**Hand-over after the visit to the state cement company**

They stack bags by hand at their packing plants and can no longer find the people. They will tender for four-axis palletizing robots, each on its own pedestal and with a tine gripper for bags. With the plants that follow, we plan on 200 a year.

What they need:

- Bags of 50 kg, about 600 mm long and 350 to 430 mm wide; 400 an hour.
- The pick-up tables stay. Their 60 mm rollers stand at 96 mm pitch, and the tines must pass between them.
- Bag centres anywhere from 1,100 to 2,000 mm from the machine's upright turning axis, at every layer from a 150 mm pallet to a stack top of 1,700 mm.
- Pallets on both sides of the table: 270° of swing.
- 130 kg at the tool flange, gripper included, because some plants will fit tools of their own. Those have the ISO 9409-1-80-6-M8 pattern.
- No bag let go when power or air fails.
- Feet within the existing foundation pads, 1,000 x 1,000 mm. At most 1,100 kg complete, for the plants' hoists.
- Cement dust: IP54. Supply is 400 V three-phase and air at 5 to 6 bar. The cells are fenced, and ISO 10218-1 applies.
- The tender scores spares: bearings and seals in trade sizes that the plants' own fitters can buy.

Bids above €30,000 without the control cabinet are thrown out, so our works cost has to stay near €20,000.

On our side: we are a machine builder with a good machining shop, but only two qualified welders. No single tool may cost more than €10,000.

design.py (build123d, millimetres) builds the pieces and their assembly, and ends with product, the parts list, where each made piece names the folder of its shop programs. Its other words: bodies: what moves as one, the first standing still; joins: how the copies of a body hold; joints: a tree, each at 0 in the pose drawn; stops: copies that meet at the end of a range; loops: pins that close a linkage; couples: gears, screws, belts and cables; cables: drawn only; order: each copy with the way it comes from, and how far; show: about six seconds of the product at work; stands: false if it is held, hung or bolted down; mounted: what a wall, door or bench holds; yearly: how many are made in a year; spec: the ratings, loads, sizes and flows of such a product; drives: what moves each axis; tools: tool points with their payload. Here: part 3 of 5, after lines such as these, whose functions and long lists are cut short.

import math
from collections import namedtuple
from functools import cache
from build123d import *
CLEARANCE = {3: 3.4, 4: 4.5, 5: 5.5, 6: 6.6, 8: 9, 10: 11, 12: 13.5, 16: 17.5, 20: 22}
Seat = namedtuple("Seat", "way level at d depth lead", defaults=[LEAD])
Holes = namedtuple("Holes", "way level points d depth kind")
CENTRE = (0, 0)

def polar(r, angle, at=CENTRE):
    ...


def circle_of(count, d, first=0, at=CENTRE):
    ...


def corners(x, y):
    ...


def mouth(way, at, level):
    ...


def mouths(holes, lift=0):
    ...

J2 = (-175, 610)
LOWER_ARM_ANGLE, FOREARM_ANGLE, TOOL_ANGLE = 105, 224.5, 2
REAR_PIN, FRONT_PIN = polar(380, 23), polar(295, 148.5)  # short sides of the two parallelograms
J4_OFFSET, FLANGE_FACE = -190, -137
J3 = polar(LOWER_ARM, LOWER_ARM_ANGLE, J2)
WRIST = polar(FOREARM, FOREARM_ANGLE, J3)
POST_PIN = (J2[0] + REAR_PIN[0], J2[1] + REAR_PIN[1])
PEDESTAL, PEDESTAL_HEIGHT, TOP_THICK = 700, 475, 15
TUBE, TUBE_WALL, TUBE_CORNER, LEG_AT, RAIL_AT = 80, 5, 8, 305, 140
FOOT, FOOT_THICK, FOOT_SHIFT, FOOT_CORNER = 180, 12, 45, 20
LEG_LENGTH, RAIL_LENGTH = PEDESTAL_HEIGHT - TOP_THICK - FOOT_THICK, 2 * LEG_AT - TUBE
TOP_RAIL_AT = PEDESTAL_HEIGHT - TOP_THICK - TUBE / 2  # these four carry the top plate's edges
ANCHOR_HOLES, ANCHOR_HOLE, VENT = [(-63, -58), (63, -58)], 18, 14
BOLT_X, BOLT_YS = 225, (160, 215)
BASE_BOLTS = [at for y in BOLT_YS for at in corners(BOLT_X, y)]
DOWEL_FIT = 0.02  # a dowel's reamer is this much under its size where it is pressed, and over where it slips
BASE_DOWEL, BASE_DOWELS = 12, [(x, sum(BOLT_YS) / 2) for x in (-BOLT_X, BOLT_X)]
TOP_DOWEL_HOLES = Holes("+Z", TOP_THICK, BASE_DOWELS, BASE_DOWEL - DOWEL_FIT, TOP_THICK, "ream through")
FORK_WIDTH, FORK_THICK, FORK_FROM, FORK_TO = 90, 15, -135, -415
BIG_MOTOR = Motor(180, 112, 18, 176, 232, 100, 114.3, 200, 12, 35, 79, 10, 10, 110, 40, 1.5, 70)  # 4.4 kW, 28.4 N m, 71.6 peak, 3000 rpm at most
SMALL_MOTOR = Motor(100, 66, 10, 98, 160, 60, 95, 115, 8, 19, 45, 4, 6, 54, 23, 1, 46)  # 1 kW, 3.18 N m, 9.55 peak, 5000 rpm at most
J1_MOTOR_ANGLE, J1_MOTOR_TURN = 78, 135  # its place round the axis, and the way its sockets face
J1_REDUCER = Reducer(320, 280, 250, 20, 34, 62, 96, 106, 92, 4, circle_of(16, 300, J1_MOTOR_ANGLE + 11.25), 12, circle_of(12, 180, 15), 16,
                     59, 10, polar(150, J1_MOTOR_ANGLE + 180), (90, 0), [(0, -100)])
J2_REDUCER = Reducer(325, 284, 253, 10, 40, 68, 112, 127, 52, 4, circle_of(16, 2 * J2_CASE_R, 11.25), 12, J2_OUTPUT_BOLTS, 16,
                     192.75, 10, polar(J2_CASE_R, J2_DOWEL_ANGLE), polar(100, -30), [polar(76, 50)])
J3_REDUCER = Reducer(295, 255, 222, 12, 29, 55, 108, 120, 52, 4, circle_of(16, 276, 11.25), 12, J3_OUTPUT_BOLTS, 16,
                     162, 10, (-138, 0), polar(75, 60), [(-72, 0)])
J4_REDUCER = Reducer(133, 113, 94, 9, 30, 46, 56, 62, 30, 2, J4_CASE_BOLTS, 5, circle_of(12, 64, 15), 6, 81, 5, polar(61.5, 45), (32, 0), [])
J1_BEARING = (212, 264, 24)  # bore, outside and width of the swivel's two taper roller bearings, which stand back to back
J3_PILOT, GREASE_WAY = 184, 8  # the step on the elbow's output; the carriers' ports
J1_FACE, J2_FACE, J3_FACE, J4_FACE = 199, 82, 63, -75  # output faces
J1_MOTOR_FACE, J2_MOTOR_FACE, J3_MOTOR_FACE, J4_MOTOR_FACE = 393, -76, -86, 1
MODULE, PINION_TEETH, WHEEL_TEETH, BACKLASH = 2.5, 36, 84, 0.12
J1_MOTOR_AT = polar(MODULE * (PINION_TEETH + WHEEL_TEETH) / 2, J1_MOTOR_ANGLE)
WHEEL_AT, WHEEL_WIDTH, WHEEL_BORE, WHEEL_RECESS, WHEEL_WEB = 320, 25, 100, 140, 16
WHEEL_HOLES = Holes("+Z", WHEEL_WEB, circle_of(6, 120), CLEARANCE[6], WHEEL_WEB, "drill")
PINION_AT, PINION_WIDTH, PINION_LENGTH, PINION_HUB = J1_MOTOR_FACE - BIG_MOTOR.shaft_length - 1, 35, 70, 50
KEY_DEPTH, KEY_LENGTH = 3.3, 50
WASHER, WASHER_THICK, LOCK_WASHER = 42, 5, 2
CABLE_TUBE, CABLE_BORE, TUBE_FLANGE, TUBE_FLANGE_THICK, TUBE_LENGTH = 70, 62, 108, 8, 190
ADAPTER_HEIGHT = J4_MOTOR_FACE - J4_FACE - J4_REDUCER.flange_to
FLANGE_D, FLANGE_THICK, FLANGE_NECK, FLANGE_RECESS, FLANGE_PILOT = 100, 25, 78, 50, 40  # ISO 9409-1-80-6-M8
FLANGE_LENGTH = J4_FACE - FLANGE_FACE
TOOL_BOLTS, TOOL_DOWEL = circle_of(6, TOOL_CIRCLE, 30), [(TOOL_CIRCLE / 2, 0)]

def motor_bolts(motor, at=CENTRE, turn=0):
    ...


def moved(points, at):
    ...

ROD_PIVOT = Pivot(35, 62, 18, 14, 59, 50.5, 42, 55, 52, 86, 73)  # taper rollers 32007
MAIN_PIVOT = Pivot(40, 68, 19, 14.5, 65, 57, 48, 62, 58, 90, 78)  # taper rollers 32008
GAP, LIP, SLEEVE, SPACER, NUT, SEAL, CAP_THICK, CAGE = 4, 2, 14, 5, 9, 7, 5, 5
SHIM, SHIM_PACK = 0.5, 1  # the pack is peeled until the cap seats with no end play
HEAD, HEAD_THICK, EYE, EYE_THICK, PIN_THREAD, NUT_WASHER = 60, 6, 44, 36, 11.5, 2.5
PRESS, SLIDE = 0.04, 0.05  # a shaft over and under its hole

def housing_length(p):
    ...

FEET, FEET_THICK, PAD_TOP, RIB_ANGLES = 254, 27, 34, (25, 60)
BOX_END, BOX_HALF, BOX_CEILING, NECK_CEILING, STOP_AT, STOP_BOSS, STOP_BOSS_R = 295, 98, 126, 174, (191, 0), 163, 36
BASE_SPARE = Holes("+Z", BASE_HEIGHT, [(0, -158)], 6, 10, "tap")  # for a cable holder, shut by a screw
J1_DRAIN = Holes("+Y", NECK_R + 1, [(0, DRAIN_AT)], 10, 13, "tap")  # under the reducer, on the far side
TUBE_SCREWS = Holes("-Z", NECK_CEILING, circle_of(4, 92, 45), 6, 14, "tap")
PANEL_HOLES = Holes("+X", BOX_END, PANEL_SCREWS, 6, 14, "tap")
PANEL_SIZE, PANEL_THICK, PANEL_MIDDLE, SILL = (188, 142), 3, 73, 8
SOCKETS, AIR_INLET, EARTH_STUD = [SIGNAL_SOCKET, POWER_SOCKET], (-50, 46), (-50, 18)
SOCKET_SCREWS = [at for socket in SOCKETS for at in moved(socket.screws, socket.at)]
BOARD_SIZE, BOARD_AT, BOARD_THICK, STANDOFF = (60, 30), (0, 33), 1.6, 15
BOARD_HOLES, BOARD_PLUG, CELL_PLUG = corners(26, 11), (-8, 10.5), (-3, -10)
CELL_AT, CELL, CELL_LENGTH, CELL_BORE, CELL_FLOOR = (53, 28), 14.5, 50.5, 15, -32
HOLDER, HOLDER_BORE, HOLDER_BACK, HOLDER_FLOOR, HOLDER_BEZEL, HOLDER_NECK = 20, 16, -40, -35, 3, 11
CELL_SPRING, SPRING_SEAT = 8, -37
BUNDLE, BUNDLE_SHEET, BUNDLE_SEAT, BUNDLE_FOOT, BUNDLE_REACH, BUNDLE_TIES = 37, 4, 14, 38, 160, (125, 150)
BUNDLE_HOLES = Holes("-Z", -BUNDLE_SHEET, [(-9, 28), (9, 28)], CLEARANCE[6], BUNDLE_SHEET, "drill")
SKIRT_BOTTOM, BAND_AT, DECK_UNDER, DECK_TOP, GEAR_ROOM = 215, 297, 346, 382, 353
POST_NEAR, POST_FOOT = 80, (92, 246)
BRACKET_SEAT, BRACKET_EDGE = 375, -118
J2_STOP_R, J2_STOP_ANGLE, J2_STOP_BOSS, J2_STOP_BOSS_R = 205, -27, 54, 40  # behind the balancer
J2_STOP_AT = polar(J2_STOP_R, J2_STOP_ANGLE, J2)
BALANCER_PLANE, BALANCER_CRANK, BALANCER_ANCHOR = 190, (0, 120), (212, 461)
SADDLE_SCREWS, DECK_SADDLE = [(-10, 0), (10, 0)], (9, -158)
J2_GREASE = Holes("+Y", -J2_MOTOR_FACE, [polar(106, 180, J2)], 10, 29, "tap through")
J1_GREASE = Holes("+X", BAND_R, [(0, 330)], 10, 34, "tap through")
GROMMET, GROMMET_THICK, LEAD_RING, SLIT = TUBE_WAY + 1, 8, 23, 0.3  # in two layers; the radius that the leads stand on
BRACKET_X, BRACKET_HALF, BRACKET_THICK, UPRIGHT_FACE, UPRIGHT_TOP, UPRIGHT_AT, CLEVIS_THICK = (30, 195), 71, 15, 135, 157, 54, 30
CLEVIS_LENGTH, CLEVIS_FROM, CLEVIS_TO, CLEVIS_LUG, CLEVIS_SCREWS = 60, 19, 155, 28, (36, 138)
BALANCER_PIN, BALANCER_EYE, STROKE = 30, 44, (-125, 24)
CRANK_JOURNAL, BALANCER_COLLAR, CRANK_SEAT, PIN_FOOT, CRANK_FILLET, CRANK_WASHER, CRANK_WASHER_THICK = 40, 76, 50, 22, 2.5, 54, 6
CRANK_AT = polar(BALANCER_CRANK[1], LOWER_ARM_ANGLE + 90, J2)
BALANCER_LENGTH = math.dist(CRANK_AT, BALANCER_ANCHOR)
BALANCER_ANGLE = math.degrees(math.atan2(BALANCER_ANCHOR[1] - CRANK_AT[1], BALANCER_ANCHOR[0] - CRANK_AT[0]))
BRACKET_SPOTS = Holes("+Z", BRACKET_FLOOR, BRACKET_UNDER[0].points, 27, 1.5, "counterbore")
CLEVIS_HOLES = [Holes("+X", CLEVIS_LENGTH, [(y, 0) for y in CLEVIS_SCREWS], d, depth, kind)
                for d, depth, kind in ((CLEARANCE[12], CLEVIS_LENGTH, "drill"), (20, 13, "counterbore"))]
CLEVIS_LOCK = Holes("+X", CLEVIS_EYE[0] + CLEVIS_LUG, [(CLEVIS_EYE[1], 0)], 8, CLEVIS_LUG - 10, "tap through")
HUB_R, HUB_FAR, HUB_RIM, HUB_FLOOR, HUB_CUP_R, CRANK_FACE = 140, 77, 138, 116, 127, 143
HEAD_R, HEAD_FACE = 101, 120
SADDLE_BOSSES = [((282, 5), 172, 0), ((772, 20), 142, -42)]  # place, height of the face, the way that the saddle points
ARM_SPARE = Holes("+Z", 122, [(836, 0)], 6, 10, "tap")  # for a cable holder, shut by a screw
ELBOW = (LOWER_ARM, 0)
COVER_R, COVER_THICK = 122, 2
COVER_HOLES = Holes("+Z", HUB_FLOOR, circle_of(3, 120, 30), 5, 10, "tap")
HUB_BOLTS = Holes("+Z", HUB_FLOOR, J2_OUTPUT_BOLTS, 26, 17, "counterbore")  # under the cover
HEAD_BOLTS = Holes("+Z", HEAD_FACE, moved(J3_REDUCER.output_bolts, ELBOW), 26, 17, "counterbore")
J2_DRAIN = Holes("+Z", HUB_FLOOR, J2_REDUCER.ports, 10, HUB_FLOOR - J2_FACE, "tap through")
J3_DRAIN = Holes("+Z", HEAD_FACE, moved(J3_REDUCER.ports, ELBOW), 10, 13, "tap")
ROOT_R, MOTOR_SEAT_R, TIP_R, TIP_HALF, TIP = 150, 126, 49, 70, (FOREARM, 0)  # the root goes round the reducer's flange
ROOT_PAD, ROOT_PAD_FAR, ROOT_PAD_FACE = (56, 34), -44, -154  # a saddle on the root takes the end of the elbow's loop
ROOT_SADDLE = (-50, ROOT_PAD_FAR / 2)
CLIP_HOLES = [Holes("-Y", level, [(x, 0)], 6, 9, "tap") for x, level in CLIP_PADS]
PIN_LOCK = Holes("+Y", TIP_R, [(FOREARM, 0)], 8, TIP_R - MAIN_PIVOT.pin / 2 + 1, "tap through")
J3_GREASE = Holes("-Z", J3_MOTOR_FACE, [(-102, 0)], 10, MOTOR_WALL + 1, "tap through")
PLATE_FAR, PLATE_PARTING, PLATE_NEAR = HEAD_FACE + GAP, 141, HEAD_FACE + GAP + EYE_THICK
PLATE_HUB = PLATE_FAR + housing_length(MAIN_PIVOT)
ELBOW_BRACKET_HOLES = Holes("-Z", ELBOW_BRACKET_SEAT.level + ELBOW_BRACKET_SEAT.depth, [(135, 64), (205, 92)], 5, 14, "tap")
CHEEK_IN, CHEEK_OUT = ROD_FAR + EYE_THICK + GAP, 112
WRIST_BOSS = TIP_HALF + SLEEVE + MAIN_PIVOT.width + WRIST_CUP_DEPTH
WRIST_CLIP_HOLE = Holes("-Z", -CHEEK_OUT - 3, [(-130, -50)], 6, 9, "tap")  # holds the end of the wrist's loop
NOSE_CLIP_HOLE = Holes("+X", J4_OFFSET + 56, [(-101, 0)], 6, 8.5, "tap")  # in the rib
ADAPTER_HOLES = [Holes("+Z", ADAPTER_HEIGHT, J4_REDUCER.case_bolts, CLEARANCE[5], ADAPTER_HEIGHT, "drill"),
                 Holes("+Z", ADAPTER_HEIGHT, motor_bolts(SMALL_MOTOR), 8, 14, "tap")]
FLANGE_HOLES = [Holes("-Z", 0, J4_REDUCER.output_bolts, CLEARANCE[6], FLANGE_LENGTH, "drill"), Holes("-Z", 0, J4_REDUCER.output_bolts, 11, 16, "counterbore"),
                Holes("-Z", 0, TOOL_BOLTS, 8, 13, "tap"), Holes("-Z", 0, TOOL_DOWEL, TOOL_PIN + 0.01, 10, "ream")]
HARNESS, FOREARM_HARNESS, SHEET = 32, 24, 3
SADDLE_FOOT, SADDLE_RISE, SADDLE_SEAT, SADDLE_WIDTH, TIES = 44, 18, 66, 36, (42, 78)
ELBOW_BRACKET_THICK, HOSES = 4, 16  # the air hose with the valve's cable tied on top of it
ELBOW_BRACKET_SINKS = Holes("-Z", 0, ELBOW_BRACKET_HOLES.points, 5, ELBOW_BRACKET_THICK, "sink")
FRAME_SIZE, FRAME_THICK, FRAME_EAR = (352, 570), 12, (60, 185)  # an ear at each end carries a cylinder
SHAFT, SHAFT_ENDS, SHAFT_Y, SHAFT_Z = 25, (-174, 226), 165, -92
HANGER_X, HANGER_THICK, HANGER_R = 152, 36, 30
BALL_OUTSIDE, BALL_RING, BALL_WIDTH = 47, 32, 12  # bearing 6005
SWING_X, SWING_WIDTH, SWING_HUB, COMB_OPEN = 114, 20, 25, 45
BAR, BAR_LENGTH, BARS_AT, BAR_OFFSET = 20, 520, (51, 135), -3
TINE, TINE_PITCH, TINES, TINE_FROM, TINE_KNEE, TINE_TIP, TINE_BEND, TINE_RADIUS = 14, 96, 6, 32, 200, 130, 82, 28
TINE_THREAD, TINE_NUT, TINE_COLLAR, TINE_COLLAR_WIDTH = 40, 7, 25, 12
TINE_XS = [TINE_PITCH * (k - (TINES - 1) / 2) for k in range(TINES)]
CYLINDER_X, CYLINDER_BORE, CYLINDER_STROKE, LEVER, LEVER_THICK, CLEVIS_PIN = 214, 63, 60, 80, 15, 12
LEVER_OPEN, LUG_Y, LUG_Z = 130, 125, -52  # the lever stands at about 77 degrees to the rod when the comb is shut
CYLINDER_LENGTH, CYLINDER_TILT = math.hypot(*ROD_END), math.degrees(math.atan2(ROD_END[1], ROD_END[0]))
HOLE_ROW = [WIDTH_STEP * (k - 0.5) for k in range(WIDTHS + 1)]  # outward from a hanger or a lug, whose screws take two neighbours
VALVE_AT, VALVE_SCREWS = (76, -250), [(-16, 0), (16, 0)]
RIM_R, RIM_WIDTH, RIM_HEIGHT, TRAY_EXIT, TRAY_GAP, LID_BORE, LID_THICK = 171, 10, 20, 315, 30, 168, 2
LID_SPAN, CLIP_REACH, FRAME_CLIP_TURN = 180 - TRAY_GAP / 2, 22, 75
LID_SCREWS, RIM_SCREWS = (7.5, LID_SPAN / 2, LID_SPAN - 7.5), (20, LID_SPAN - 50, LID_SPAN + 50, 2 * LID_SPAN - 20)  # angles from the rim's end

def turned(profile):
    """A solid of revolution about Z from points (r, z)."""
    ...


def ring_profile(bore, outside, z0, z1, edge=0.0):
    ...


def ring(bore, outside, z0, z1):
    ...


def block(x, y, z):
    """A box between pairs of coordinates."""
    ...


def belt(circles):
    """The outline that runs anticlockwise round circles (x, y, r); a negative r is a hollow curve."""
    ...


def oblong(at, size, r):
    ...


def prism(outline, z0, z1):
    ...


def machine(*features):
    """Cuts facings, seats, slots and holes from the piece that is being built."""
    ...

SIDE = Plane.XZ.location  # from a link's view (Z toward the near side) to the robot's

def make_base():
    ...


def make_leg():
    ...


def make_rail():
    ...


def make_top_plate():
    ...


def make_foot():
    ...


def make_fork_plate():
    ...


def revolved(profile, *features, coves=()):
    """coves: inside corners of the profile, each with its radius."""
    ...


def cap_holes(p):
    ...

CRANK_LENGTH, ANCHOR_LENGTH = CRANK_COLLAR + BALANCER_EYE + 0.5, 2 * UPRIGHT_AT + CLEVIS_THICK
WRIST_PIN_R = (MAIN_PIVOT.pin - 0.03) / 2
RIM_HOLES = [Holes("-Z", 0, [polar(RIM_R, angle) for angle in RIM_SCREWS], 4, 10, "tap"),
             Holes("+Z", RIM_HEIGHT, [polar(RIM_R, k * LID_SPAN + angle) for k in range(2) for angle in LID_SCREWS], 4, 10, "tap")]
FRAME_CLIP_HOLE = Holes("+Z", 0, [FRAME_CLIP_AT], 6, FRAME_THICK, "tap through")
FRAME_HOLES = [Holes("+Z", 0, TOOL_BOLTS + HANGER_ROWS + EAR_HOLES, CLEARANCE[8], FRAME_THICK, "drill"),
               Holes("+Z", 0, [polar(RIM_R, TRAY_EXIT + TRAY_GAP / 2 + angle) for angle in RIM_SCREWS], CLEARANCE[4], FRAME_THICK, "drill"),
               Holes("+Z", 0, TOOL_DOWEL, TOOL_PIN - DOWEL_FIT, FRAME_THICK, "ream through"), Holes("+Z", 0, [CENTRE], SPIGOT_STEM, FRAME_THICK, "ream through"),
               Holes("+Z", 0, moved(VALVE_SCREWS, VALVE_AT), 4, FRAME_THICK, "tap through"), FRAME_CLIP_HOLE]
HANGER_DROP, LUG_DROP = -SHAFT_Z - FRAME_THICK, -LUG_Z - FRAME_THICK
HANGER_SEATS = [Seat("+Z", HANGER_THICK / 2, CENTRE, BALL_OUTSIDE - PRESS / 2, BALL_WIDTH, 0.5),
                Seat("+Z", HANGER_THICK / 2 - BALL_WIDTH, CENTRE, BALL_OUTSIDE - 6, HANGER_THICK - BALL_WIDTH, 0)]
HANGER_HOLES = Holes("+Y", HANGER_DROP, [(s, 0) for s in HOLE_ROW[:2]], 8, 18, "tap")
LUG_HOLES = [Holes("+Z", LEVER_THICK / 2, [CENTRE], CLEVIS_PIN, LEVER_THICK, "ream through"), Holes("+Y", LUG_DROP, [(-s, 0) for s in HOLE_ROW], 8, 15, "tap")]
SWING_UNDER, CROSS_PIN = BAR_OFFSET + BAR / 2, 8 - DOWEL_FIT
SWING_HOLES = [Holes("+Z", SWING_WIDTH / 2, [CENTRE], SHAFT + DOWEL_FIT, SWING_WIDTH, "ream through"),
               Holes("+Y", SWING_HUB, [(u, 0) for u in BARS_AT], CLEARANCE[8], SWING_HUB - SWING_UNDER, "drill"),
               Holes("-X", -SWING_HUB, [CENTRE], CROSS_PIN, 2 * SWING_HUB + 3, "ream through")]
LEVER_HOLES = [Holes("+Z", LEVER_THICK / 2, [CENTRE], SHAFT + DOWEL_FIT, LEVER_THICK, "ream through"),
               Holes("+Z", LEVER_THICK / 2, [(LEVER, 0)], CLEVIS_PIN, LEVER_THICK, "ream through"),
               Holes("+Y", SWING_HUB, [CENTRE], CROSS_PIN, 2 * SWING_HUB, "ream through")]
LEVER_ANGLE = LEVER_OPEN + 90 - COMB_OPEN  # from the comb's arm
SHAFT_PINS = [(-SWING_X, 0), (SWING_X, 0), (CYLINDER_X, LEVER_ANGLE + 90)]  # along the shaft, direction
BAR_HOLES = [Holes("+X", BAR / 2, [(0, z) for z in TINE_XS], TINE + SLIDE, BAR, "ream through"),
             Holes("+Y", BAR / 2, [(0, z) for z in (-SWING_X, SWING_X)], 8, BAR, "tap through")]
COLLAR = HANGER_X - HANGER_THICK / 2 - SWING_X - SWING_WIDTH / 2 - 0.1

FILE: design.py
SHAFT_PROFILE = [(0, SHAFT_ENDS[0]), *ring_profile(0, SHAFT, *SHAFT_ENDS, 1)[1:5], (0, SHAFT_ENDS[1])]
COLLAR_PROFILE = ring_profile(SHAFT + 0.2, BALL_RING - 1, 0, COLLAR, 0.4)
TINE_COLLAR_HOLE = Holes("+Y", TINE_COLLAR / 2, [(0, TINE_COLLAR_WIDTH / 2)], 6, 7, "tap through")


def make_gripper_frame():
    with BuildPart() as frame:
        with BuildSketch() as outline:
            Rectangle(*FRAME_SIZE)
            with Locations([(s * (FRAME_SIZE[0] + FRAME_EAR[0]) / 2, s * (FRAME_EAR[1] - FRAME_SIZE[1]) / 2) for s in (1, -1)]):
                Rectangle(*FRAME_EAR)
            fillet(outline.vertices(), 6)
        extrude(amount=-FRAME_THICK)
        machine(*FRAME_HOLES)
    return frame.part


def sector(bore, outside, height, span):
    """Part of a flat ring, from +X anticlockwise."""
    with BuildPart() as part:
        with BuildSketch(Plane.XZ):
            Polygon(*ring_profile(bore, outside, 0, height), align=None)
        revolve(axis=Axis.Z, revolution_arc=span)
    return part.part


def make_tray_rim():
    with BuildPart() as rim:
        add(sector(2 * RIM_R - RIM_WIDTH, 2 * RIM_R + RIM_WIDTH, RIM_HEIGHT, 2 * LID_SPAN))
        machine(*RIM_HOLES)
    return rim.part


def make_tray_lid():
    with BuildPart() as lid:
        add(sector(LID_BORE, 2 * RIM_R + RIM_WIDTH, LID_THICK, LID_SPAN))
        machine(Holes("+Z", LID_THICK, [polar(RIM_R, angle) for angle in LID_SCREWS], CLEARANCE[4], LID_THICK, "drill"))
    return lid.part


def make_hanger():
    """A block with a round end about its bearing; its flat top lies toward +Y."""
    with BuildPart() as hanger:
        with BuildSketch():
            Circle(HANGER_R)
            Rectangle(2 * HANGER_R, HANGER_DROP, align=(Align.CENTER, Align.MIN))
        extrude(amount=HANGER_THICK / 2, both=True)
        machine(*HANGER_SEATS, HANGER_HOLES)
    return hanger.part


def make_cylinder_lug():
    """An eye with a tail, which carries the row of holes."""
    tail, top = -HOLE_ROW[-1] - 8, LUG_DROP - 3
    with BuildPart() as lug:
        extrude(belt([(0, 0, 13), (23, top, 3), (tail, top, 3), (tail, top - 20, 3)]), LEVER_THICK / 2, both=True)
        machine(*LUG_HOLES)
    return lug.part


def make_swing_arm():
    """X runs down the comb; the bars lie against the shank's underside."""
    end = BARS_AT[-1] + BAR / 2 + 3
    with BuildPart() as arm:
        with BuildSketch() as outline:
            Circle(SWING_HUB)
            with Locations((0, SWING_UNDER)):
                Rectangle(end, SWING_HUB - SWING_UNDER, align=Align.MIN)
            fillet(outline.vertices().sort_by_distance((SWING_HUB, SWING_UNDER))[0], 9)
        extrude(amount=SWING_WIDTH / 2, both=True)
        machine(*SWING_HOLES)
    return arm.part


def make_lever():
    with BuildPart() as lever:
        extrude(belt([(0, 0, SWING_HUB), (LEVER, 0, 12)]), LEVER_THICK / 2, both=True)
        machine(*LEVER_HOLES)
    return lever.part


def make_swing_shaft():
    with BuildPart() as shaft:
        add(revolved(SHAFT_PROFILE))
        for z, angle in SHAFT_PINS:
            with Locations(Plane((0, 0, z), z_dir=(*polar(1, angle), 0))):
                Cylinder(CROSS_PIN / 2, 2 * SHAFT, mode=Mode.SUBTRACT)
    return shaft.part


def make_shaft_collar():
    return revolved(COLLAR_PROFILE)


def make_comb_bar():
    with BuildPart() as bar:
        Box(BAR, BAR, BAR_LENGTH)
        machine(*BAR_HOLES)
    return bar.part


def make_tine():
    tip = polar(TINE_TIP, -TINE_BEND, (TINE_KNEE, 0))
    with BuildPart() as tine:
        with BuildLine() as path:
            FilletPolyline((TINE_FROM, 0), (TINE_KNEE, 0), tip, radius=TINE_RADIUS)
        with BuildSketch(Plane.YZ.offset(TINE_FROM)):
            Circle(TINE / 2)
        sweep(path=path.line)
        chamfer([e for f in tine.faces().filter_by(GeomType.PLANE) for e in f.edges()], 1.5)
    return tine.part


# ================================================================ bought parts
def hexagon(flats, z0, z1):
    return prism(Face(Wire.make_polygon(circle_of(6, flats / math.cos(math.radians(30))))), z0, z1)


HEXAGON_KEY = {3: 2.5, 4: 3, 5: 4, 6: 5, 8: 6, 10: 8, 12: 10, 16: 14}
CAP_HEAD = {3: 5.5, 4: 7, 5: 8.5, 6: 10, 8: 13, 10: 16, 12: 18, 16: 24}


def shank(d, length):
    return [(0, -length), (d / 2 - 0.5, -length), (d / 2, 0.5 - length)]


@cache
def screw(name):
    """A standard screw or bolt by its name, such as ISO4762 M8x20."""
    standard, size = name.split(" M")
    d, length = map(int, size.split("x"))
    with BuildPart() as part:
        if standard == "ISO4017":
            add([turned([*shank(d, length), (d / 2, 0), (0, 0)]), hexagon(1.5 * d, 0, 0.625 * d)])
            return part.part
        head, top, key = {"ISO4762": ([(d / 2, 0), (CAP_HEAD[d] / 2, 0), (CAP_HEAD[d] / 2, 0.9 * d), (CAP_HEAD[d] / 2 - 0.1 * d, d)], d, HEXAGON_KEY[d]),
                          "ISO7380": ([(d / 2, 0), (0.88 * d, 0), (0.88 * d, 0.1 * d), (0.7 * d, 0.36 * d), (0.42 * d, 0.55 * d)], 0.55 * d, 0.6 * d),
                          "ISO10642": ([(d / 2, -0.62 * d), (1.12 * d, 0)], 0, 0.6 * d)}[standard]
        add(turned([*shank(d, length), *head, (0, top)]))
        add(hexagon(key, top - 0.45 * d, top), mode=Mode.SUBTRACT)
    return part.part


@cache
def nut(d, flats, height):
    with BuildPart() as part:
        add(hexagon(flats, 0, height))
        Cylinder(d / 2, 3 * height, mode=Mode.SUBTRACT)
    return part.part


@cache
def bush(bore, outside, length):
    return revolved(ring_profile(bore, outside, 0, length))


@cache
def dowel(d, length):
    return revolved([(0, 0), (0.4 * d, 0), (d / 2, 0.1 * d), (d / 2, length - 0.1 * d), (0.4 * d, length), (0, length)])


@cache
def set_screw(d, length):
    with BuildPart() as part:
        add(turned([*shank(d, length), (d / 2, 0), (0, 0)]))
        add(hexagon(d / 2, -0.55 * d, 0), mode=Mode.SUBTRACT)
    return part.part


@cache
def lip_seal(bore, outside, width):
    r, mid = bore / 2, (bore + outside) / 4
    return revolved([(r, width - 2), (r, width - 3), (mid - 0.5, 0), (outside / 2, 0), (outside / 2, width), (mid + 1, width), (mid + 1, 2), (mid, 2)])


def ring_groove(r):
    """Bore of the O-ring on a reducer's spigot, squeezed by a fifth, and the middle of its groove."""
    return r.spigot - 1.6 * r.cord, -(r.flange_from - 2.5 * r.cord if r is J4_REDUCER else r.flange_to + 1.6 * r.cord)


def o_ring(r):
    with BuildPart() as part:
        Torus((ring_groove(r)[0] + r.cord) / 2, r.cord / 2)
    return part.part


def bearing_cone(p):
    """Cone with its rollers and cage; the large end is at z = 0."""
    rib, rollers = p.seal / 2 - 3.5, p.mouth / 2 - 0.6
    return revolved([(p.pin / 2, 0), (rib, 0), (rib, 1.5), (rollers, 2), (rollers, p.width - p.cup), (p.throat / 2 - 0.03, p.width), (p.pin / 2, p.width)])


def bearing_cup(p):
    return revolved([(p.mouth / 2 - 0.57, p.width - p.cup), (p.outside / 2, p.width - p.cup), (p.outside / 2, p.width), (p.throat / 2, p.width)])


def shim(p, bore):
    return bush(bore, p.outside - 0.2, SHIM)


def nut_washer(p):
    return bush(p.pin, p.pin + 10, NUT_WASHER)


def locknut(p):
    with BuildPart() as part:
        add(bush(p.pin, p.nut, NUT))
        with PolarLocations(p.nut / 2, 4):
            Box(5, 6, 3 * NUT, mode=Mode.SUBTRACT)
    return part.part


# A reducer's output face is z = 0, and its motor lies toward -z.
def reducer_waist(r):
    """Radii of the carrier and of the main bearings, their width, and where each begins."""
    bore, outside, width = J1_BEARING if r is J1_REDUCER else (0.86 * r.output, r.output - 4, round(0.13 * r.length))
    return bore / 2, outside / 2, width, (-r.case_from - 2 - width, 2 - r.case_to)


def reducer_case(r):
    inner, outer, width, (front, back) = reducer_waist(r)
    rear = r.output if r is J4_REDUCER else r.spigot
    bore, groove = ring_groove(r)
    with BuildPart() as case:
        add([ring(2 * inner + 6, r.spigot, -r.flange_to, -r.case_from), ring(2 * inner + 6, r.flange, -r.flange_to, -r.flange_from),
             ring(2 * inner + 6, rear, -r.case_to, -r.flange_to)])
        add([ring(0, 2 * outer, front, 0), ring(0, 2 * outer, -r.length, back + width), ring(bore, r.spigot + 2, groove - 0.7 * r.cord, groove + 0.7 * r.cord)],
            mode=Mode.SUBTRACT)
        machine(*[Holes("+Z", -r.flange_from, points, d, r.flange_to - r.flange_from, "drill")
                  for points, d in ((r.case_bolts, CLEARANCE[r.case_bolt]), ([r.case_dowel], r.dowel - DOWEL_FIT))])
    return case.part


def reducer_bearing(r):
    inner, outer, width, _ = reducer_waist(r)
    return bush(2 * inner + 0.06, 2 * outer, width)


def output_holes(r):
    return Holes("+Z", 0, r.output_bolts, r.output_bolt, 1.75 * r.output_bolt, "tap")


def reducer_carrier(r):
    inner, _, width, (front, back) = reducer_waist(r)
    with BuildPart() as carrier:
        add([ring(0, r.output, 1 - r.case_from, 0), ring(0, 2 * inner + 5, front + width + 0.03, 0), ring(0, 2 * inner, -r.length, 0),
             ring(0, 2 * inner + 5, -r.length, back - 0.03)])
        add(ring(0, r.bore, -r.length, -8), mode=Mode.SUBTRACT)
        if r is J1_REDUCER:
            add([ring(0, CABLE_TUBE + 3, -9, 0), ring(0, r.bore + 8.1, -20.05, -8)], mode=Mode.SUBTRACT)
        if r is J3_REDUCER:
            add(ring(J3_PILOT, r.output + 2, -8, 0), mode=Mode.SUBTRACT)
        if r is J4_REDUCER:
            add([ring(0, FLANGE_PILOT + 0.05, -4, 0), ring(0, 12, -9, 0)], mode=Mode.SUBTRACT)
        machine(output_holes(r), Holes("+Z", 0, [r.output_dowel], r.dowel - DOWEL_FIT, 1.4 * r.dowel, "ream"),
                Holes("+Z", 0, r.ports, GREASE_WAY, r.length, "drill"))
    return carrier.part


SLEEVE_HOLES = Holes("+Z", WHEEL_AT, WHEEL_HOLES.points, 6, 13, "tap through")


def centre_gear():
    """The hollow input of the J1 reducer, in the robot's heights."""
    with BuildPart() as gear:
        add([ring(76, J1_REDUCER.bore + 8, J1_FACE + 8.05, J1_FACE + 20), ring(76, J1_REDUCER.bore - 0.1, J1_FACE + 20, WHEEL_AT),
             ring(76, 136, WHEEL_AT - SLEEVE_HOLES.depth, WHEEL_AT), ring(76, WHEEL_BORE, WHEEL_AT, WHEEL_AT + 10)])
        machine(SLEEVE_HOLES)
    return gear.part


# A motor's flange face is z = 0, its shaft points along +z and its sockets lie on +x, except the small motor's encoder socket, which lies on -y.
ENCODER_SOCKET, NOSE, ENCODER_PLUG = 17, 12, 38


def key_place(m):
    length = KEY_LENGTH * m.shaft_length // BIG_MOTOR.shaft_length
    return block((m.shaft / 2 - m.key / 2, m.shaft / 2 + 0.3 * m.key), (-m.key / 2, m.key / 2), (m.shaft_length - 6 - length, m.shaft_length - 6))


def end_screw(m):
    return 10 if m is BIG_MOTOR else 5


def motor_stations(m):
    """Where the winding, the brake's room and the frame end."""
    return -0.6 * m.length, -0.78 * m.length, -0.83 * m.length


def cap_turn(m):
    return Rot(0, 0, 0 if m is BIG_MOTOR else -90)


def power_mouth(m):
    return Plane((m.frame / 2 + m.socket / 2 + 8, 0, motor_stations(m)[2] + m.socket + 17), z_dir=(0, 0, 1)).location


def encoder_mouth(m):
    return cap_turn(m) * Plane((m.cap / 2 + 14, 12, -m.length + 14), z_dir=(0, 1, 0)).location


def motor_stator(m):
    winding, brake, back = motor_stations(m)
    with BuildPart() as stator:
        with BuildSketch():
            Rectangle(m.flange, m.flange)
            Circle(m.corner, mode=Mode.INTERSECT)
            with Locations(motor_bolts(m)):
                Circle(CLEARANCE[m.bolt] / 2, mode=Mode.SUBTRACT)
        extrude(amount=-m.flange_thick)
        with BuildSketch():
            RegularPolygon(m.frame / 2, 8, major_radius=False, rotation=22.5)
        extrude(amount=winding - 3)
        add([ring(0, m.spigot, 0, 3), ring(0, m.core + 32, back, winding), ring(0, m.cap, -m.length, back),
             block((m.core / 2 + 13, m.frame / 2 + m.socket + 11), (-m.socket / 2 - 4, m.socket / 2 + 4), (back + 6, back + m.socket + 17)),
             cap_turn(m) * block((m.cap / 2 - 4, m.cap / 2 + 25), (-12, 12), (2 - m.length, 26 - m.length))])
        add([power_mouth(m) * ring(0, m.socket, 0, NOSE), encoder_mouth(m) * ring(0, ENCODER_SOCKET, 0, NOSE)])
        add([ring(0, m.shaft + 10.1, back - 1, 3), ring(0, m.core + 1.5, winding, -m.flange_thick - 8), ring(0, m.core + 24, brake, winding - 4),
             ring(0, m.cap - 8, 4 - m.length, back)], mode=Mode.SUBTRACT)
    return stator.part


def motor_rotor(m):
    winding, _, back = motor_stations(m)
    with BuildPart() as rotor:
        add([ring(0, m.shaft, 0, m.shaft_length), ring(0, m.shaft + 10, back + 1, m.shoulder), ring(0, m.core, winding + 0.1, -m.flange_thick - 8.1),
             ring(0, 12, back - 16, back + 1)])
        add(key_place(m), mode=Mode.SUBTRACT)
        machine(Holes("+Z", m.shaft_length, [CENTRE], end_screw(m), 2.4 * end_screw(m), "tap"))
    return rotor.part


def motor_brake(m):
    winding, brake, _ = motor_stations(m)
    return revolved(ring_profile(m.shaft + 11, m.core + 24, brake, winding - 7))


def motor_encoder(m):
    back = motor_stations(m)[2]
    return revolved(ring_profile(12.5, m.cap - 8, back - 20, back))


def motor_key(m):
    with BuildPart() as key:
        add(key_place(m))
    return key.part


def gear_tip(m):
    return m.shaft_length + (30 if m is BIG_MOTOR else 14)


def input_gear(m, r):
    """The reducer's input gear, in the motor's frame: a sleeve on the shaft, a cone that opens the seal's lip, and the pinion at its tip."""
    bore, sleeve, hole, pinion, end = m.shaft / 2 + 0.01, r.bore / 2 - 1, CLEARANCE[end_screw(m)] / 2, 0.31 * r.bore, m.shaft_length + 1
    with BuildPart() as gear:
        add(turned([(bore, m.shoulder), (sleeve, m.shoulder), (sleeve, end - 3), (sleeve - 2, end + 5), (pinion, end + 5), (pinion, gear_tip(m)),
                    (hole, gear_tip(m)), (hole, end), (bore, end)]))
        add(block((0, m.shaft / 2 + 0.33 * m.key), (-m.key / 2, m.key / 2), (m.shoulder, end)), mode=Mode.SUBTRACT)
    return gear.part


def plug(thread, length):
    r = thread / 2
    return revolved([(r, 0), (r + 2.5, 0), (r + 2.5, 18), (r + 1, 20), (r + 1, length - 8), (r - 2, length), (0, length), (0, NOSE), (r, NOSE)])


def socket_threads(s):
    return Holes("+Z", 5, s.screws, 4, 5, "tap through")


def panel_socket(s):
    with BuildPart() as socket:
        add([prism(oblong(CENTRE, (s.flange, s.flange), 5), 0, 5), ring(0, s.rear, -16, 0), ring(0, s.thread, 0, 22)])
        machine(socket_threads(s))
    return socket.part


def panel_plug(s):
    r = s.thread / 2
    return revolved([(r, 8), (r + 4, 8), (r + 4, 30), (r, 34), (r, 52), (0.6 * r + 2, 62), (0, 62), (0, 22), (r, 22)])


def air_inlet():
    with BuildPart() as union:
        add([ring(8, 16, -20, 0), hexagon(21, 0, 7), ring(8, 17, 7, 22)])
        Cylinder(4, 20, mode=Mode.SUBTRACT)
    return union.part


def cell_holder():
    r = HOLDER / 2
    return revolved([(0, HOLDER_BACK), (r, HOLDER_BACK), (r, 0), (r + 3, 0), (r + 3, HOLDER_BEZEL), (r, HOLDER_BEZEL), (r, HOLDER_NECK),
                     (HOLDER_BORE / 2, HOLDER_NECK), (HOLDER_BORE / 2, HOLDER_FLOOR), (CELL_SPRING / 2, HOLDER_FLOOR), (CELL_SPRING / 2, SPRING_SEAT),
                     (0, SPRING_SEAT)])


def cell_cap():
    r, bore, floor = HOLDER / 2, HOLDER_BORE / 2, CELL_FLOOR + CELL_LENGTH + 1
    return revolved([(r, HOLDER_BEZEL), (r + 2.5, HOLDER_BEZEL), (r + 2.5, floor + 1), (r + 1.5, floor + 2), (0, floor + 2), (0, floor), (bore, floor),
                     (bore, HOLDER_NECK + 1), (r, HOLDER_NECK + 1)])


def cap_contact():
    """A brass cup in the cap, which joins the cell's plus pole to the holder's contact sleeve."""
    inside, outside, floor = CELL_BORE / 2, HOLDER_BORE / 2, CELL_FLOOR + CELL_LENGTH
    return revolved([(inside, HOLDER_NECK), (outside, HOLDER_NECK), (outside, floor + 1), (0, floor + 1), (0, floor), (inside, floor)])


def cell():
    return revolved([(0, 0), (CELL / 2, 0), (CELL / 2, CELL_LENGTH - 1.2), (2.5, CELL_LENGTH - 1.2), (2.5, CELL_LENGTH), (0, CELL_LENGTH)])


def flush_nipple(d):
    with BuildPart() as nipple:
        add([ring(0, d, -5, 1), hexagon(d + 1, 0.1, 3)])
        add(turned([(0, 1), (2.5, 3), (0, 3)]), mode=Mode.SUBTRACT)
    return nipple.part


def grease_nipple(d):
    with BuildPart() as nipple:
        add([turned([(0, -6), (d / 2, -6), (d / 2, 2), (2, 2), (2, 9), (3.2, 10), (3.2, 12), (2, 14), (0, 14)]), hexagon(d + 1, 2, 6)])
    return nipple.part


def cable_tie(d, sheet):
    """A steel band drawn tight round a bundle and its seat, whose top is z = 0."""
    loop = [(-SADDLE_WIDTH / 2, -sheet, 0.05), (SADDLE_WIDTH / 2, -sheet, 0.05), (0, d - SADDLE_WIDTH / 2, max(d, SADDLE_WIDTH) / 2)]
    with BuildPart() as tie:
        extrude(Plane.YZ * belt([(y, z, r + 0.8) for y, z, r in loop]), 4, both=True)
        extrude(Plane.YZ * belt(loop), 4, both=True, mode=Mode.SUBTRACT)
    return tie.part


def p_clip(d):
    r = d / 2 + 0.5
    with BuildPart() as clip:
        add([block((-8, 8), (-8, CLIP_REACH), (0, 3)), Pos(0, CLIP_REACH, r + 2) * Rot(0, 90, 0) * ring(0, 2 * r + 4, -8, 8)])
        add([Pos(0, CLIP_REACH, r + 2) * Rot(0, 90, 0) * ring(0, 2 * r, -8, 8), ring(0, CLEARANCE[6], 0, 3)], mode=Mode.SUBTRACT)
    return clip.part


# The balancer and the air cylinders lie along X, with their pins along Z.
ALONG_X = Rot(0, 90, 0)
# The balancer's gas fills the barrel, the neck of its eye and the hollow rod: 615 cm3 with the rod out and 367 with it in
PISTON_AT, PISTON, GAS_BORE, GAS_NECK, PLUNGER, PLUNGER_BORE = 251, 20, 52, 32, 46, 36
BARREL_END, BOOT_AT, BOOT_SEAT, BOOT_CUFF, BOOT_RIBS, BOOT_PITCH = 318, 305, 62, 66, 4, 10


def balancer_barrel():
    half, floor = BALANCER_EYE / 2, PISTON_AT + STROKE[0]
    with BuildPart() as barrel:
        add(ALONG_X * turned([(0, 95), (25, 95), (30, floor - 6), (30, 150), (32, 154), (32, BOOT_AT - 1), (BOOT_SEAT / 2, BOOT_AT), (BOOT_SEAT / 2, BARREL_END),
                              (0, BARREL_END)]))
        eye = prism(belt([(0, 0, 42), (112, 0, 26)]), -half + 0.05, half)
        add(eye.fillet(4, eye.edges().filter_by(Plane.XY)))
        add([ALONG_X * ring(0, GAS_NECK, 50, floor + 1), ALONG_X * ring(0, GAS_BORE, floor, PISTON_AT + PISTON + STROKE[1]),
             ALONG_X * ring(0, PLUNGER + 0.1, 200, 320)], mode=Mode.SUBTRACT)
        machine(Seat("-Z", -half, CENTRE, CRANK_JOURNAL, BALANCER_EYE + 1, CRANK_FILLET + 0.5))
    return barrel.part


def balancer_boot():
    """A ribbed wiper boot, stretched over the barrel's mouth under a crimped band."""
    cuff, lip, root = (BOOT_SEAT - 0.4) / 2, PLUNGER / 2 + 0.05, BARREL_END + 2
    ribs = [(lip + rise, root + BOOT_PITCH * (k + part)) for k in range(BOOT_RIBS) for rise, part in ((3, 0), (7, 0.5))]
    end = root + BOOT_RIBS * BOOT_PITCH
    return revolved([(cuff, BOOT_AT), (BOOT_CUFF / 2, BOOT_AT), (BOOT_CUFF / 2, root), *ribs, (lip + 3, end), (lip, end),
                     *[(r - 2, z) for r, z in ribs[::-1]], (lip + 1, BARREL_END), (cuff, BARREL_END)])


def balancer_rod():
    half = UPRIGHT_AT - CLEVIS_THICK / 2 - 0.25
    with BuildPart() as rod:
        add([ALONG_X * ring(0, GAS_BORE - 0.1, PISTON_AT, PISTON_AT + PISTON), ALONG_X * ring(0, PLUNGER, PISTON_AT, BALANCER_LENGTH - 10),
             Pos(BALANCER_LENGTH, 0, 0) * ring(0, 52, -half, half)])
        add([Pos(BALANCER_LENGTH, 0, 0) * ring(0, BALANCER_PIN, -50, 50), ALONG_X * ring(0, PLUNGER_BORE, PISTON_AT, BALANCER_LENGTH - 32)], mode=Mode.SUBTRACT)
    return rod.part

def fork(x0, x1, pin_x, slot):
    """A clevis that straddles a lever or a lug."""
    half = LEVER_THICK / 2 + 0.25
    return block((x0, x1), (-12, 12), (-half - 7, half + 7)).cut(block(slot, (-13, 13), (-half, half)), Pos(pin_x, 0, 0) * ring(0, CLEVIS_PIN, -30, 30))


AIR_PISTON_AT, AIR_PORTS, AIR_ROD, END_LOCK_AT, PORT_HEIGHT = 60, (50, 164), 20, 160, CYLINDER_BORE / 2 + 20


def air_barrel():
    r = CYLINDER_BORE / 2 + 2.5
    with BuildPart() as barrel:
        add([ALONG_X * turned([(0, 34), (r - 3, 34), (r, 37), (r, 179), (r - 3, 182), (17, 182), (17, 190), (0, 190)]), fork(-13, 35, 0, (-14, 27))])
        add(mouth("-Y", (END_LOCK_AT, 0), 2 - r) * ring(0, 26, 0, 16))  # the end lock, whose bolt a spring drops into the rod
        add([ALONG_X * ring(0, CYLINDER_BORE, AIR_PISTON_AT, AIR_PISTON_AT + 24 + CYLINDER_STROKE), ALONG_X * ring(0, AIR_ROD + 0.1, 100, 200)], mode=Mode.SUBTRACT)
        add([Pos(x, 0, r) * turned([(0, -1), (7, -1), (7, 8), (12, 11), (12, 22), (8, 26), (0, 26)]) for x in AIR_PORTS])  # flow valves with elbows
    return barrel.part


def air_rod():
    with BuildPart() as rod:
        add([ALONG_X * ring(0, CYLINDER_BORE - 0.1, AIR_PISTON_AT, AIR_PISTON_AT + 24), ALONG_X * ring(0, AIR_ROD, AIR_PISTON_AT, CYLINDER_LENGTH - 32),
             fork(CYLINDER_LENGTH - 34, CYLINDER_LENGTH + 13, CYLINDER_LENGTH, (CYLINDER_LENGTH - 26, CYLINDER_LENGTH + 14))])
    return rod.part


FORK_HALF = LEVER_THICK / 2 + 7.25


def clevis_pin():
    r, groove = (CLEVIS_PIN - SLIDE) / 2, FORK_HALF + 0.2
    return revolved([(0, -FORK_HALF - 3), (r + 3, -FORK_HALF - 3), (r + 3, -FORK_HALF), (r, -FORK_HALF), (r, groove), (4.5, groove), (4.5, groove + 1.15),
                     (r, groove + 1.15), (r, groove + 4), (0, groove + 4)])


def tine_collar():
    return revolved(ring_profile(TINE + SLIDE, TINE_COLLAR, 0, TINE_COLLAR_WIDTH, 0.5), TINE_COLLAR_HOLE)


def e_clip():
    with BuildPart() as clip:
        add(bush(9, 18.5, 1.1))
        add(block((0, 10), (-3.8, 3.8), (0, 2)), mode=Mode.SUBTRACT)
    return clip.part


VALVE_HEIGHT, VALVE_TEES, TEE, VALVE_SOCKET, VALVE_PLUG = 22, [(-8, -28, 16), (8, -42, 5)], 18, 12, 34
VALVE_MOUTH, VALVE_INLET = mouth("-X", (0, 13), -78), mouth("+Y", (20, VALVE_HEIGHT / 2), 33)


def valve():
    with BuildPart() as body:
        add([block((-30, 30), (-17, 17), (0, VALVE_HEIGHT)), block((-78, -30), (-13, 13), (1, VALVE_HEIGHT + 4))])
        for x, y, z in VALVE_TEES:
            add([mouth("-Y", (x, z), -17) * ring(0, 9, 0, -y - 17), Pos(x, y, z) * ALONG_X * ring(0, 12, -TEE, TEE)])
        add([VALVE_INLET * ring(0, 16, -16, 0), VALVE_MOUTH * ring(0, VALVE_SOCKET, 0, NOSE)])
        machine(Holes("+Z", VALVE_HEIGHT, VALVE_SCREWS, CLEARANCE[4], VALVE_HEIGHT, "drill"))
    return body.part


# ================================================================ places
def link(at, angle=0):
    return ROBOT * SIDE * Pos(*at) * Rot(0, 0, angle)


def up(z):
    return Pos(0, 0, z)


FLIP = Rot(180, 0, 0)
ROBOT = up(PEDESTAL_HEIGHT)
SHOULDER_AT, LOWER_AT, ELBOW_AT, FORE_AT, WRIST_AT = link(J2), link(J2, LOWER_ARM_ANGLE), link(J3), link(J3, FOREARM_ANGLE), link(WRIST)
REAR_ROD_AT, UPPER_ROD_AT = link(POST_PIN, LOWER_ARM_ANGLE), ELBOW_AT * Pos(*FRONT_PIN) * Rot(0, 0, FOREARM_ANGLE)
BALANCER_AT = link(CRANK_AT, BALANCER_ANGLE) * up(BALANCER_PLANE)
BRACKET_AT = ROBOT * Pos(0, -BALANCER_PLANE, BRACKET_SEAT)
CLEVIS_AT = [link((UPRIGHT_FACE, BRACKET_SEAT)) * up(BALANCER_PLANE + s * UPRIGHT_AT) for s in (1, -1)]
ANCHOR_AT = link(BALANCER_ANCHOR) * up(BALANCER_PLANE + ANCHOR_LENGTH / 2) * FLIP
CRANK_PIN_AT = LOWER_AT * Pos(*BALANCER_CRANK, CRANK_FACE)
PANEL_AT = ROBOT * Plane.YZ.offset(BOX_END).location
HOLDER_AT = PANEL_AT * Pos(*CELL_AT, PANEL_THICK)
BUNDLE_TIES_AT = [ROBOT * Pos(BOX_END - reach, 0, BUNDLE_SEAT) for reach in BUNDLE_TIES]
BOARD_PLACE = PANEL_AT * Pos(*BOARD_AT, -STANDOFF) * Rot(0, 180, 0)
J4_PLACE = Pos(WRIST[0] + J4_OFFSET, 0, PEDESTAL_HEIGHT + WRIST[1])
ADAPTER_AT = J4_PLACE * up(J4_MOTOR_FACE - ADAPTER_HEIGHT)
TOOL_AT = J4_PLACE * up(FLANGE_FACE) * Rot(0, 0, TOOL_ANGLE)
REDUCERS = [J1_REDUCER, J2_REDUCER, J3_REDUCER, J4_REDUCER]
CASE_AT = [ROBOT * up(J1_FACE) * Rot(0, 0, 2 * J1_MOTOR_ANGLE) * FLIP, SHOULDER_AT * up(J2_FACE), FORE_AT * up(J3_FACE), J4_PLACE * up(J4_FACE) * FLIP]
CARRIER_AT = [ROBOT * up(J1_FACE) * FLIP, LOWER_AT * up(J2_FACE), LOWER_AT * Pos(*ELBOW, J3_FACE), TOOL_AT * up(FLANGE_LENGTH) * FLIP]
MOTORS = [BIG_MOTOR, BIG_MOTOR, BIG_MOTOR, SMALL_MOTOR]
MOTOR_AT = [ROBOT * Pos(*J1_MOTOR_AT, J1_MOTOR_FACE) * Rot(0, 0, J1_MOTOR_TURN) * FLIP, SHOULDER_AT * up(J2_MOTOR_FACE) * Rot(0, 0, -90),
            FORE_AT * up(J3_MOTOR_FACE),
            J4_PLACE * up(J4_MOTOR_FACE) * Rot(0, 0, 90) * FLIP]
PINION_PLACE = ROBOT * Pos(*J1_MOTOR_AT, PINION_AT) * Rot(0, 0, J1_MOTOR_TURN)
PINION_PHASE = (J1_MOTOR_ANGLE + 180 - J1_MOTOR_TURN) * PINION_TEETH / 360  # teeth from the key to the line of centres
WHEEL_TURN = Rot(0, 0, J1_MOTOR_ANGLE + (PINION_PHASE + 0.5) % 1 * 360 / WHEEL_TEETH)
WHEEL_PLACE = ROBOT * WHEEL_TURN * up(WHEEL_AT)
STOPS_AT = [ROBOT * Pos(*STOP_AT, STOP_BOSS), link(J2_STOP_AT) * up(J2_STOP_BOSS)]
SADDLES_AT = [*[LOWER_AT * Pos(*at, level) * Rot(0, 0, angle) for at, level, angle in SADDLE_BOSSES], ROBOT * Pos(*DECK_SADDLE, BRACKET_SEAT) * Rot(0, 0, 90),
              FORE_AT * mouth("-Y", ROOT_SADDLE, ROOT_PAD_FACE)]
CLIPS_AT = [FORE_AT * mouths(holes)[0] for holes in CLIP_HOLES] + [WRIST_AT * mouths(WRIST_CLIP_HOLE)[0] * Rot(0, 0, 180)]
HOSE_CLIPS_AT = [WRIST_AT * mouths(NOSE_CLIP_HOLE)[0] * Rot(0, 0, 90), TOOL_AT * mouths(FRAME_CLIP_HOLE)[0] * Rot(0, 0, FRAME_CLIP_TURN)]
TRAY_AT = TOOL_AT * Rot(0, 0, TRAY_EXIT + TRAY_GAP / 2)
LIDS_AT = [TRAY_AT * Rot(0, 0, k * LID_SPAN) * up(RIM_HEIGHT) for k in range(2)]
ELBOW_BRACKET_AT = ELBOW_AT * up(ELBOW_BRACKET_HOLES.level - ELBOW_BRACKET_THICK)
GROMMETS_AT = [ROBOT * up(DECK_TOP - k * GROMMET_THICK) for k in (2, 1)]

# A pivot's place lies on the face of the link that holds the pin, and z points into the link that holds the bearings.
ROD_PIVOTS = [link(POST_PIN) * up(POST_NEAR + GAP) * FLIP, ELBOW_AT * Pos(*REAR_PIN, PLATE_FAR) * Rot(0, 0, LOWER_ARM_ANGLE) * FLIP,
              ELBOW_AT * Pos(*FRONT_PIN, PLATE_FAR) * Rot(0, 0, FOREARM_ANGLE) * FLIP, WRIST_AT * Pos(*FRONT_PIN, CHEEK_IN - GAP)]
MAIN_PIVOTS = [ELBOW_AT * up(HEAD_FACE), WRIST_AT * up(TIP_HALF), WRIST_AT * up(-TIP_HALF) * FLIP]


def pair(p):
    """Two bearings back to back."""
    return [up(SLEEVE), up(SLEEVE + 2 * p.width + SPACER) * FLIP]


ROD_BEARINGS = [at * b for at in ROD_PIVOTS for b in pair(ROD_PIVOT)]
MAIN_BEARINGS = [MAIN_PIVOTS[0] * b for b in pair(MAIN_PIVOT)] + [at * up(SLEEVE) for at in MAIN_PIVOTS[1:]]
ROD_CAPS = [at * up(GAP + housing_length(ROD_PIVOT)) for at in ROD_PIVOTS]
MAIN_CAPS = [ELBOW_AT * up(PLATE_HUB)] + [at * up(WRIST_BOSS - TIP_HALF) for at in MAIN_PIVOTS[1:]]  # the last two take the wrist's caps

# One half of the gripper is the other turned round. ACROSS has X outward to the near side, Y up and Z along the bag.
HALVES = [TOOL_AT, TOOL_AT * Rot(0, 0, 180)]
ACROSS = Plane((0, 0, 0), x_dir=(0, -1, 0), z_dir=(-1, 0, 0)).location
SHAFTS_AT = [half * ACROSS * Pos(SHAFT_Y, SHAFT_Z) for half in HALVES]
COMBS_AT = [at * Rot(0, 0, COMB_OPEN - 90) for at in SHAFTS_AT]
HANGERS_AT = [at * turn * up(-HANGER_X) for at in SHAFTS_AT for turn in (Location(), Rot(0, 180, 0))]
SWINGS_AT = [at * up(z) for at in COMBS_AT for z in (-SWING_X, SWING_X)]
LEVERS_AT = [at * up(CYLINDER_X) * Rot(0, 0, LEVER_ANGLE) for at in COMBS_AT]
LUGS_AT = [half * ACROSS * Pos(-LUG_Y, LUG_Z, CYLINDER_X) for half in HALVES]
CYLINDERS_AT = [at * Rot(0, 0, CYLINDER_TILT) for at in LUGS_AT]
CROSS_PINS_AT = [at * mouth("-X", CENTRE, SWING_HUB) for at in SWINGS_AT] + [at * mouth("+Y", CENTRE, -SWING_HUB) for at in LEVERS_AT]
TINES_AT = [at * Pos(0, BAR_OFFSET, z) for at in COMBS_AT for z in TINE_XS]
CLEVIS_PINS_AT = [at * Pos(x, 0) * FLIP for at in CYLINDERS_AT for x in (0, CYLINDER_LENGTH)]
TINE_NUTS = (BARS_AT[0] - BAR / 2 - TINE_NUT, BARS_AT[0] + BAR / 2)
TINE_COLLARS_AT = [at * Pos(BARS_AT[1] + BAR / 2, 0) * ALONG_X for at in TINES_AT]


def on(place, holes, lift=0):
    return [place * at for at in mouths(holes, lift)]


def dowels_in(*seats):
    """Dowels pressed to the floor of their holes."""
    return [at for place, holes in seats for at in on(place, holes, -holes.depth)]


def reducer_dowels(k):
    """The dowels of case and output; z points out of the reducer."""
    r = REDUCERS[k]
    seat = up(-r.flange_from) if r is J4_REDUCER else up(-r.flange_to) * FLIP
    return [at * up(-1.4 * r.dowel) for at in (CASE_AT[k] * Pos(*r.case_dowel) * seat, CARRIER_AT[k] * Pos(*r.output_dowel))]


def case_bolts(k):
    r = REDUCERS[k]
    return [CASE_AT[k] * Pos(*at, -r.flange_from) for at in r.case_bolts]


def motor_screws(k, lift=0):
    return [MOTOR_AT[k] * Pos(*at, -MOTORS[k].flange_thick - lift) * FLIP for at in motor_bolts(MOTORS[k])]


FORKS_AT = [ROBOT * Rot(0, 0, turn) * Pos(x, 0, PAD_TOP) for turn in (0, 180) for x in (-BOLT_X, BOLT_X)]  # two near, two far
REDUCER_DOWELS = [*reducer_dowels(0), *reducer_dowels(1), *reducer_dowels(2)[::-1]]
NIPPLES_AT = on(ROBOT, J1_GREASE) + on(ROBOT, J2_GREASE) + on(FORE_AT, J3_GREASE)
DRAINS_AT = on(ROBOT, J1_DRAIN) + on(LOWER_AT, J2_DRAIN) + on(LOWER_AT, J3_DRAIN)
SET_SCREWS_AT = [*[on(at, CLEVIS_LOCK, (BALANCER_PIN - SLIDE) / 2 + 12 - CLEVIS_LUG)[0] for at in CLEVIS_AT], *on(FORE_AT, PIN_LOCK, WRIST_PIN_R + 12 - TIP_R)]
ANCHOR_STUD = Pos(-LEG_AT + ANCHOR_HOLES[0][0], -LEG_AT - FOOT_SHIFT + ANCHOR_HOLES[0][1])
# Screws of reducers, motors and balancer are class 12.9 and tightened to torque. Screws and tine nuts get thread locker, plugs and nipples sealant.
# Reducers' outputs, J1 motor, J4 adapter, cable tube and connector plate are bedded in flange sealant, which is no piece
SCREWS = {  # name: standard, places
    "Base bolt": ("ISO4017 M20x90", [ROBOT * Pos(*at, PAD_TOP + FORK_THICK) for at in BASE_BOLTS]),
    "Panel screw": ("ISO4762 M6x12", on(ROBOT, PANEL_HOLES, PANEL_THICK)),
    "Socket screw": ("ISO4762 M4x8", [PANEL_AT * Pos(*at) * FLIP for at in SOCKET_SCREWS]),
    "Earth screw": ("ISO4762 M6x16", [PANEL_AT * Pos(*EARTH_STUD) * FLIP]),
    "Bundle screw": ("ISO4762 M6x16", on(PANEL_AT, BUNDLE_HOLES)),
    "Blanking screw": ("ISO7380 M6x8", on(ROBOT, BASE_SPARE) + on(LOWER_AT, ARM_SPARE)),
    "Pillar screw": ("ISO4762 M3x6", [PANEL_AT * Pos(*at, PANEL_THICK) for at in moved(BOARD_HOLES, BOARD_AT)]),
    "Board screw": ("ISO4762 M3x6", [BOARD_PLACE * Pos(*at, BOARD_THICK) for at in BOARD_HOLES]),
    "Tube screw": ("ISO4762 M6x20", on(ROBOT, TUBE_SCREWS, TUBE_FLANGE_THICK)),
    "J1 carrier bolt": ("ISO4762 M16x50", [ROBOT * mouth("-Z", at, NECK_CEILING) for at in J1_REDUCER.output_bolts]),
    "J1 case bolt": ("ISO4762 M12x50", case_bolts(0)),
    "Wheel screw": ("ISO4762 M6x25", on(WHEEL_PLACE, WHEEL_HOLES)),
    "J1 motor screw": ("ISO4762 M12x35", motor_screws(0, LOCK_WASHER)),
    "J2 motor screw": ("ISO4762 M12x35", motor_screws(1, LOCK_WASHER)),
    "J3 motor screw": ("ISO4762 M12x35", motor_screws(2, LOCK_WASHER)),
    "J4 motor screw": ("ISO4762 M8x20", motor_screws(3)),
    "Washer screw": ("ISO4762 M10x25", [PINION_PLACE * up(-WASHER_THICK) * FLIP]),
    "Crank bolt": ("ISO4762 M16x120", [CRANK_PIN_AT * up(CRANK_LENGTH + CRANK_WASHER_THICK)]),
    "Gear screw": ("ISO4762 M10x50", [MOTOR_AT[k] * up(gear_tip(BIG_MOTOR)) for k in (1, 2)]),
    "J4 gear screw": ("ISO4762 M5x25", [MOTOR_AT[3] * up(gear_tip(SMALL_MOTOR))]),
    "J2 case bolt": ("ISO4762 M12x45", case_bolts(1)),
    "J2 output bolt": ("ISO4762 M16x40", on(LOWER_AT, HUB_BOLTS, -HUB_BOLTS.depth)),
    "Cover screw": ("ISO7380 M5x10", on(LOWER_AT, COVER_HOLES, COVER_THICK)),
    "Bracket bolt": ("ISO4762 M16x50", on(BRACKET_AT, BRACKET_SPOTS, -BRACKET_SPOTS.depth)),
    "Clevis screw": ("ISO4762 M12x65", [p for at in CLEVIS_AT for p in on(at, CLEVIS_HOLES[1], -CLEVIS_HOLES[1].depth)]),
    "J3 case bolt": ("ISO4762 M12x45", case_bolts(2)),
    "J3 output bolt": ("ISO4762 M16x65", on(LOWER_AT, HEAD_BOLTS, -HEAD_BOLTS.depth)),
    "J4 case screw": ("ISO4762 M5x55", on(ADAPTER_AT, ADAPTER_HOLES[0])),
    "Flange screw": ("ISO4762 M6x55", on(TOOL_AT, FLANGE_HOLES[1], -FLANGE_HOLES[1].depth)),
    "Rod cap screw": ("ISO10642 M4x12", [p for at in ROD_CAPS for p in on(at, cap_holes(ROD_PIVOT), -0.1)]),
    "Main cap screw": ("ISO10642 M4x12", [p for at in MAIN_CAPS for p in on(at, cap_holes(MAIN_PIVOT), -0.1)]),
    "Saddle screw": ("ISO4762 M6x12", [at * Pos(*p, SHEET) for at in SADDLES_AT for p in SADDLE_SCREWS]),
    "Wing screw": ("ISO10642 M5x16", on(ELBOW_BRACKET_AT, ELBOW_BRACKET_SINKS, -0.1)),
    "Clip screw": ("ISO4762 M6x10", [at * up(3) for at in CLIPS_AT + HOSE_CLIPS_AT]),
    "Gripper screw": ("ISO4762 M8x22", [TOOL_AT * mouth("-Z", at, -FRAME_THICK) for at in TOOL_BOLTS]),
    "Hanger screw": ("ISO4762 M8x25", [p for at in HANGERS_AT for p in on(at, HANGER_HOLES, FRAME_THICK)]),
    "Lug screw": ("ISO4762 M8x25", [p for at in LUGS_AT for p in on(at, LUG_HOLES[1], FRAME_THICK)[:2]]),
    "Bar screw": ("ISO4762 M8x35", [p for at in SWINGS_AT for p in on(at, SWING_HOLES[1])]),
    "Rim screw": ("ISO4762 M4x20", on(TRAY_AT, RIM_HOLES[0], FRAME_THICK)),
    "Lid screw": ("ISO7380 M4x10", on(TRAY_AT, RIM_HOLES[1], LID_THICK)),
    "Valve screw": ("ISO4762 M4x30", [TOOL_AT * Pos(*at, VALVE_HEIGHT) for at in moved(VALVE_SCREWS, VALVE_AT)]),
}


def screws(name):
    standard, places = SCREWS[name]
    return copies(screw(standard), places)


def copies(piece, places):
    return [place * piece for place in places]


def main_bearings(k):
    return copies(reducer_bearing(REDUCERS[k]), [CASE_AT[k] * up(z) for z in reducer_waist(REDUCERS[k])[3]])


if __name__ == "__main__":
    assembly = Compound(children=[
        *copies(make_foot(), [Pos(x, y + math.copysign(FOOT_SHIFT, y)) * Rot(0, 0, 180 * (y > 0)) for x, y in corners(LEG_AT, LEG_AT)]),  # Foot
        *copies(make_leg(), [Pos(*at, FOOT_THICK + LEG_LENGTH / 2) * ALONG_X for at in corners(LEG_AT, LEG_AT)]),  # Leg
        *copies(make_rail(), [Rot(0, 0, 90 * k) * Pos(0, LEG_AT, z) for z in (RAIL_AT, TOP_RAIL_AT) for k in range(4)]),  # Rail
        up(PEDESTAL_HEIGHT - TOP_THICK) * make_top_plate(),  # Top plate
        *copies(dowel(BASE_DOWEL, 28), dowels_in((up(PEDESTAL_HEIGHT - TOP_THICK), TOP_DOWEL_HOLES))),  # Base dowel
        ANCHOR_STUD * dowel(16, 56),  # Anchor stud
        ANCHOR_STUD * up(FOOT_THICK) * bush(17, 30, 3),  # Anchor washer
        ANCHOR_STUD * up(FOOT_THICK + 3) * nut(16, 24, 14.8),  # Anchor nut
        ROBOT * make_base(),  # Base
        *copies(make_fork_plate(), FORKS_AT),  # Fork plate
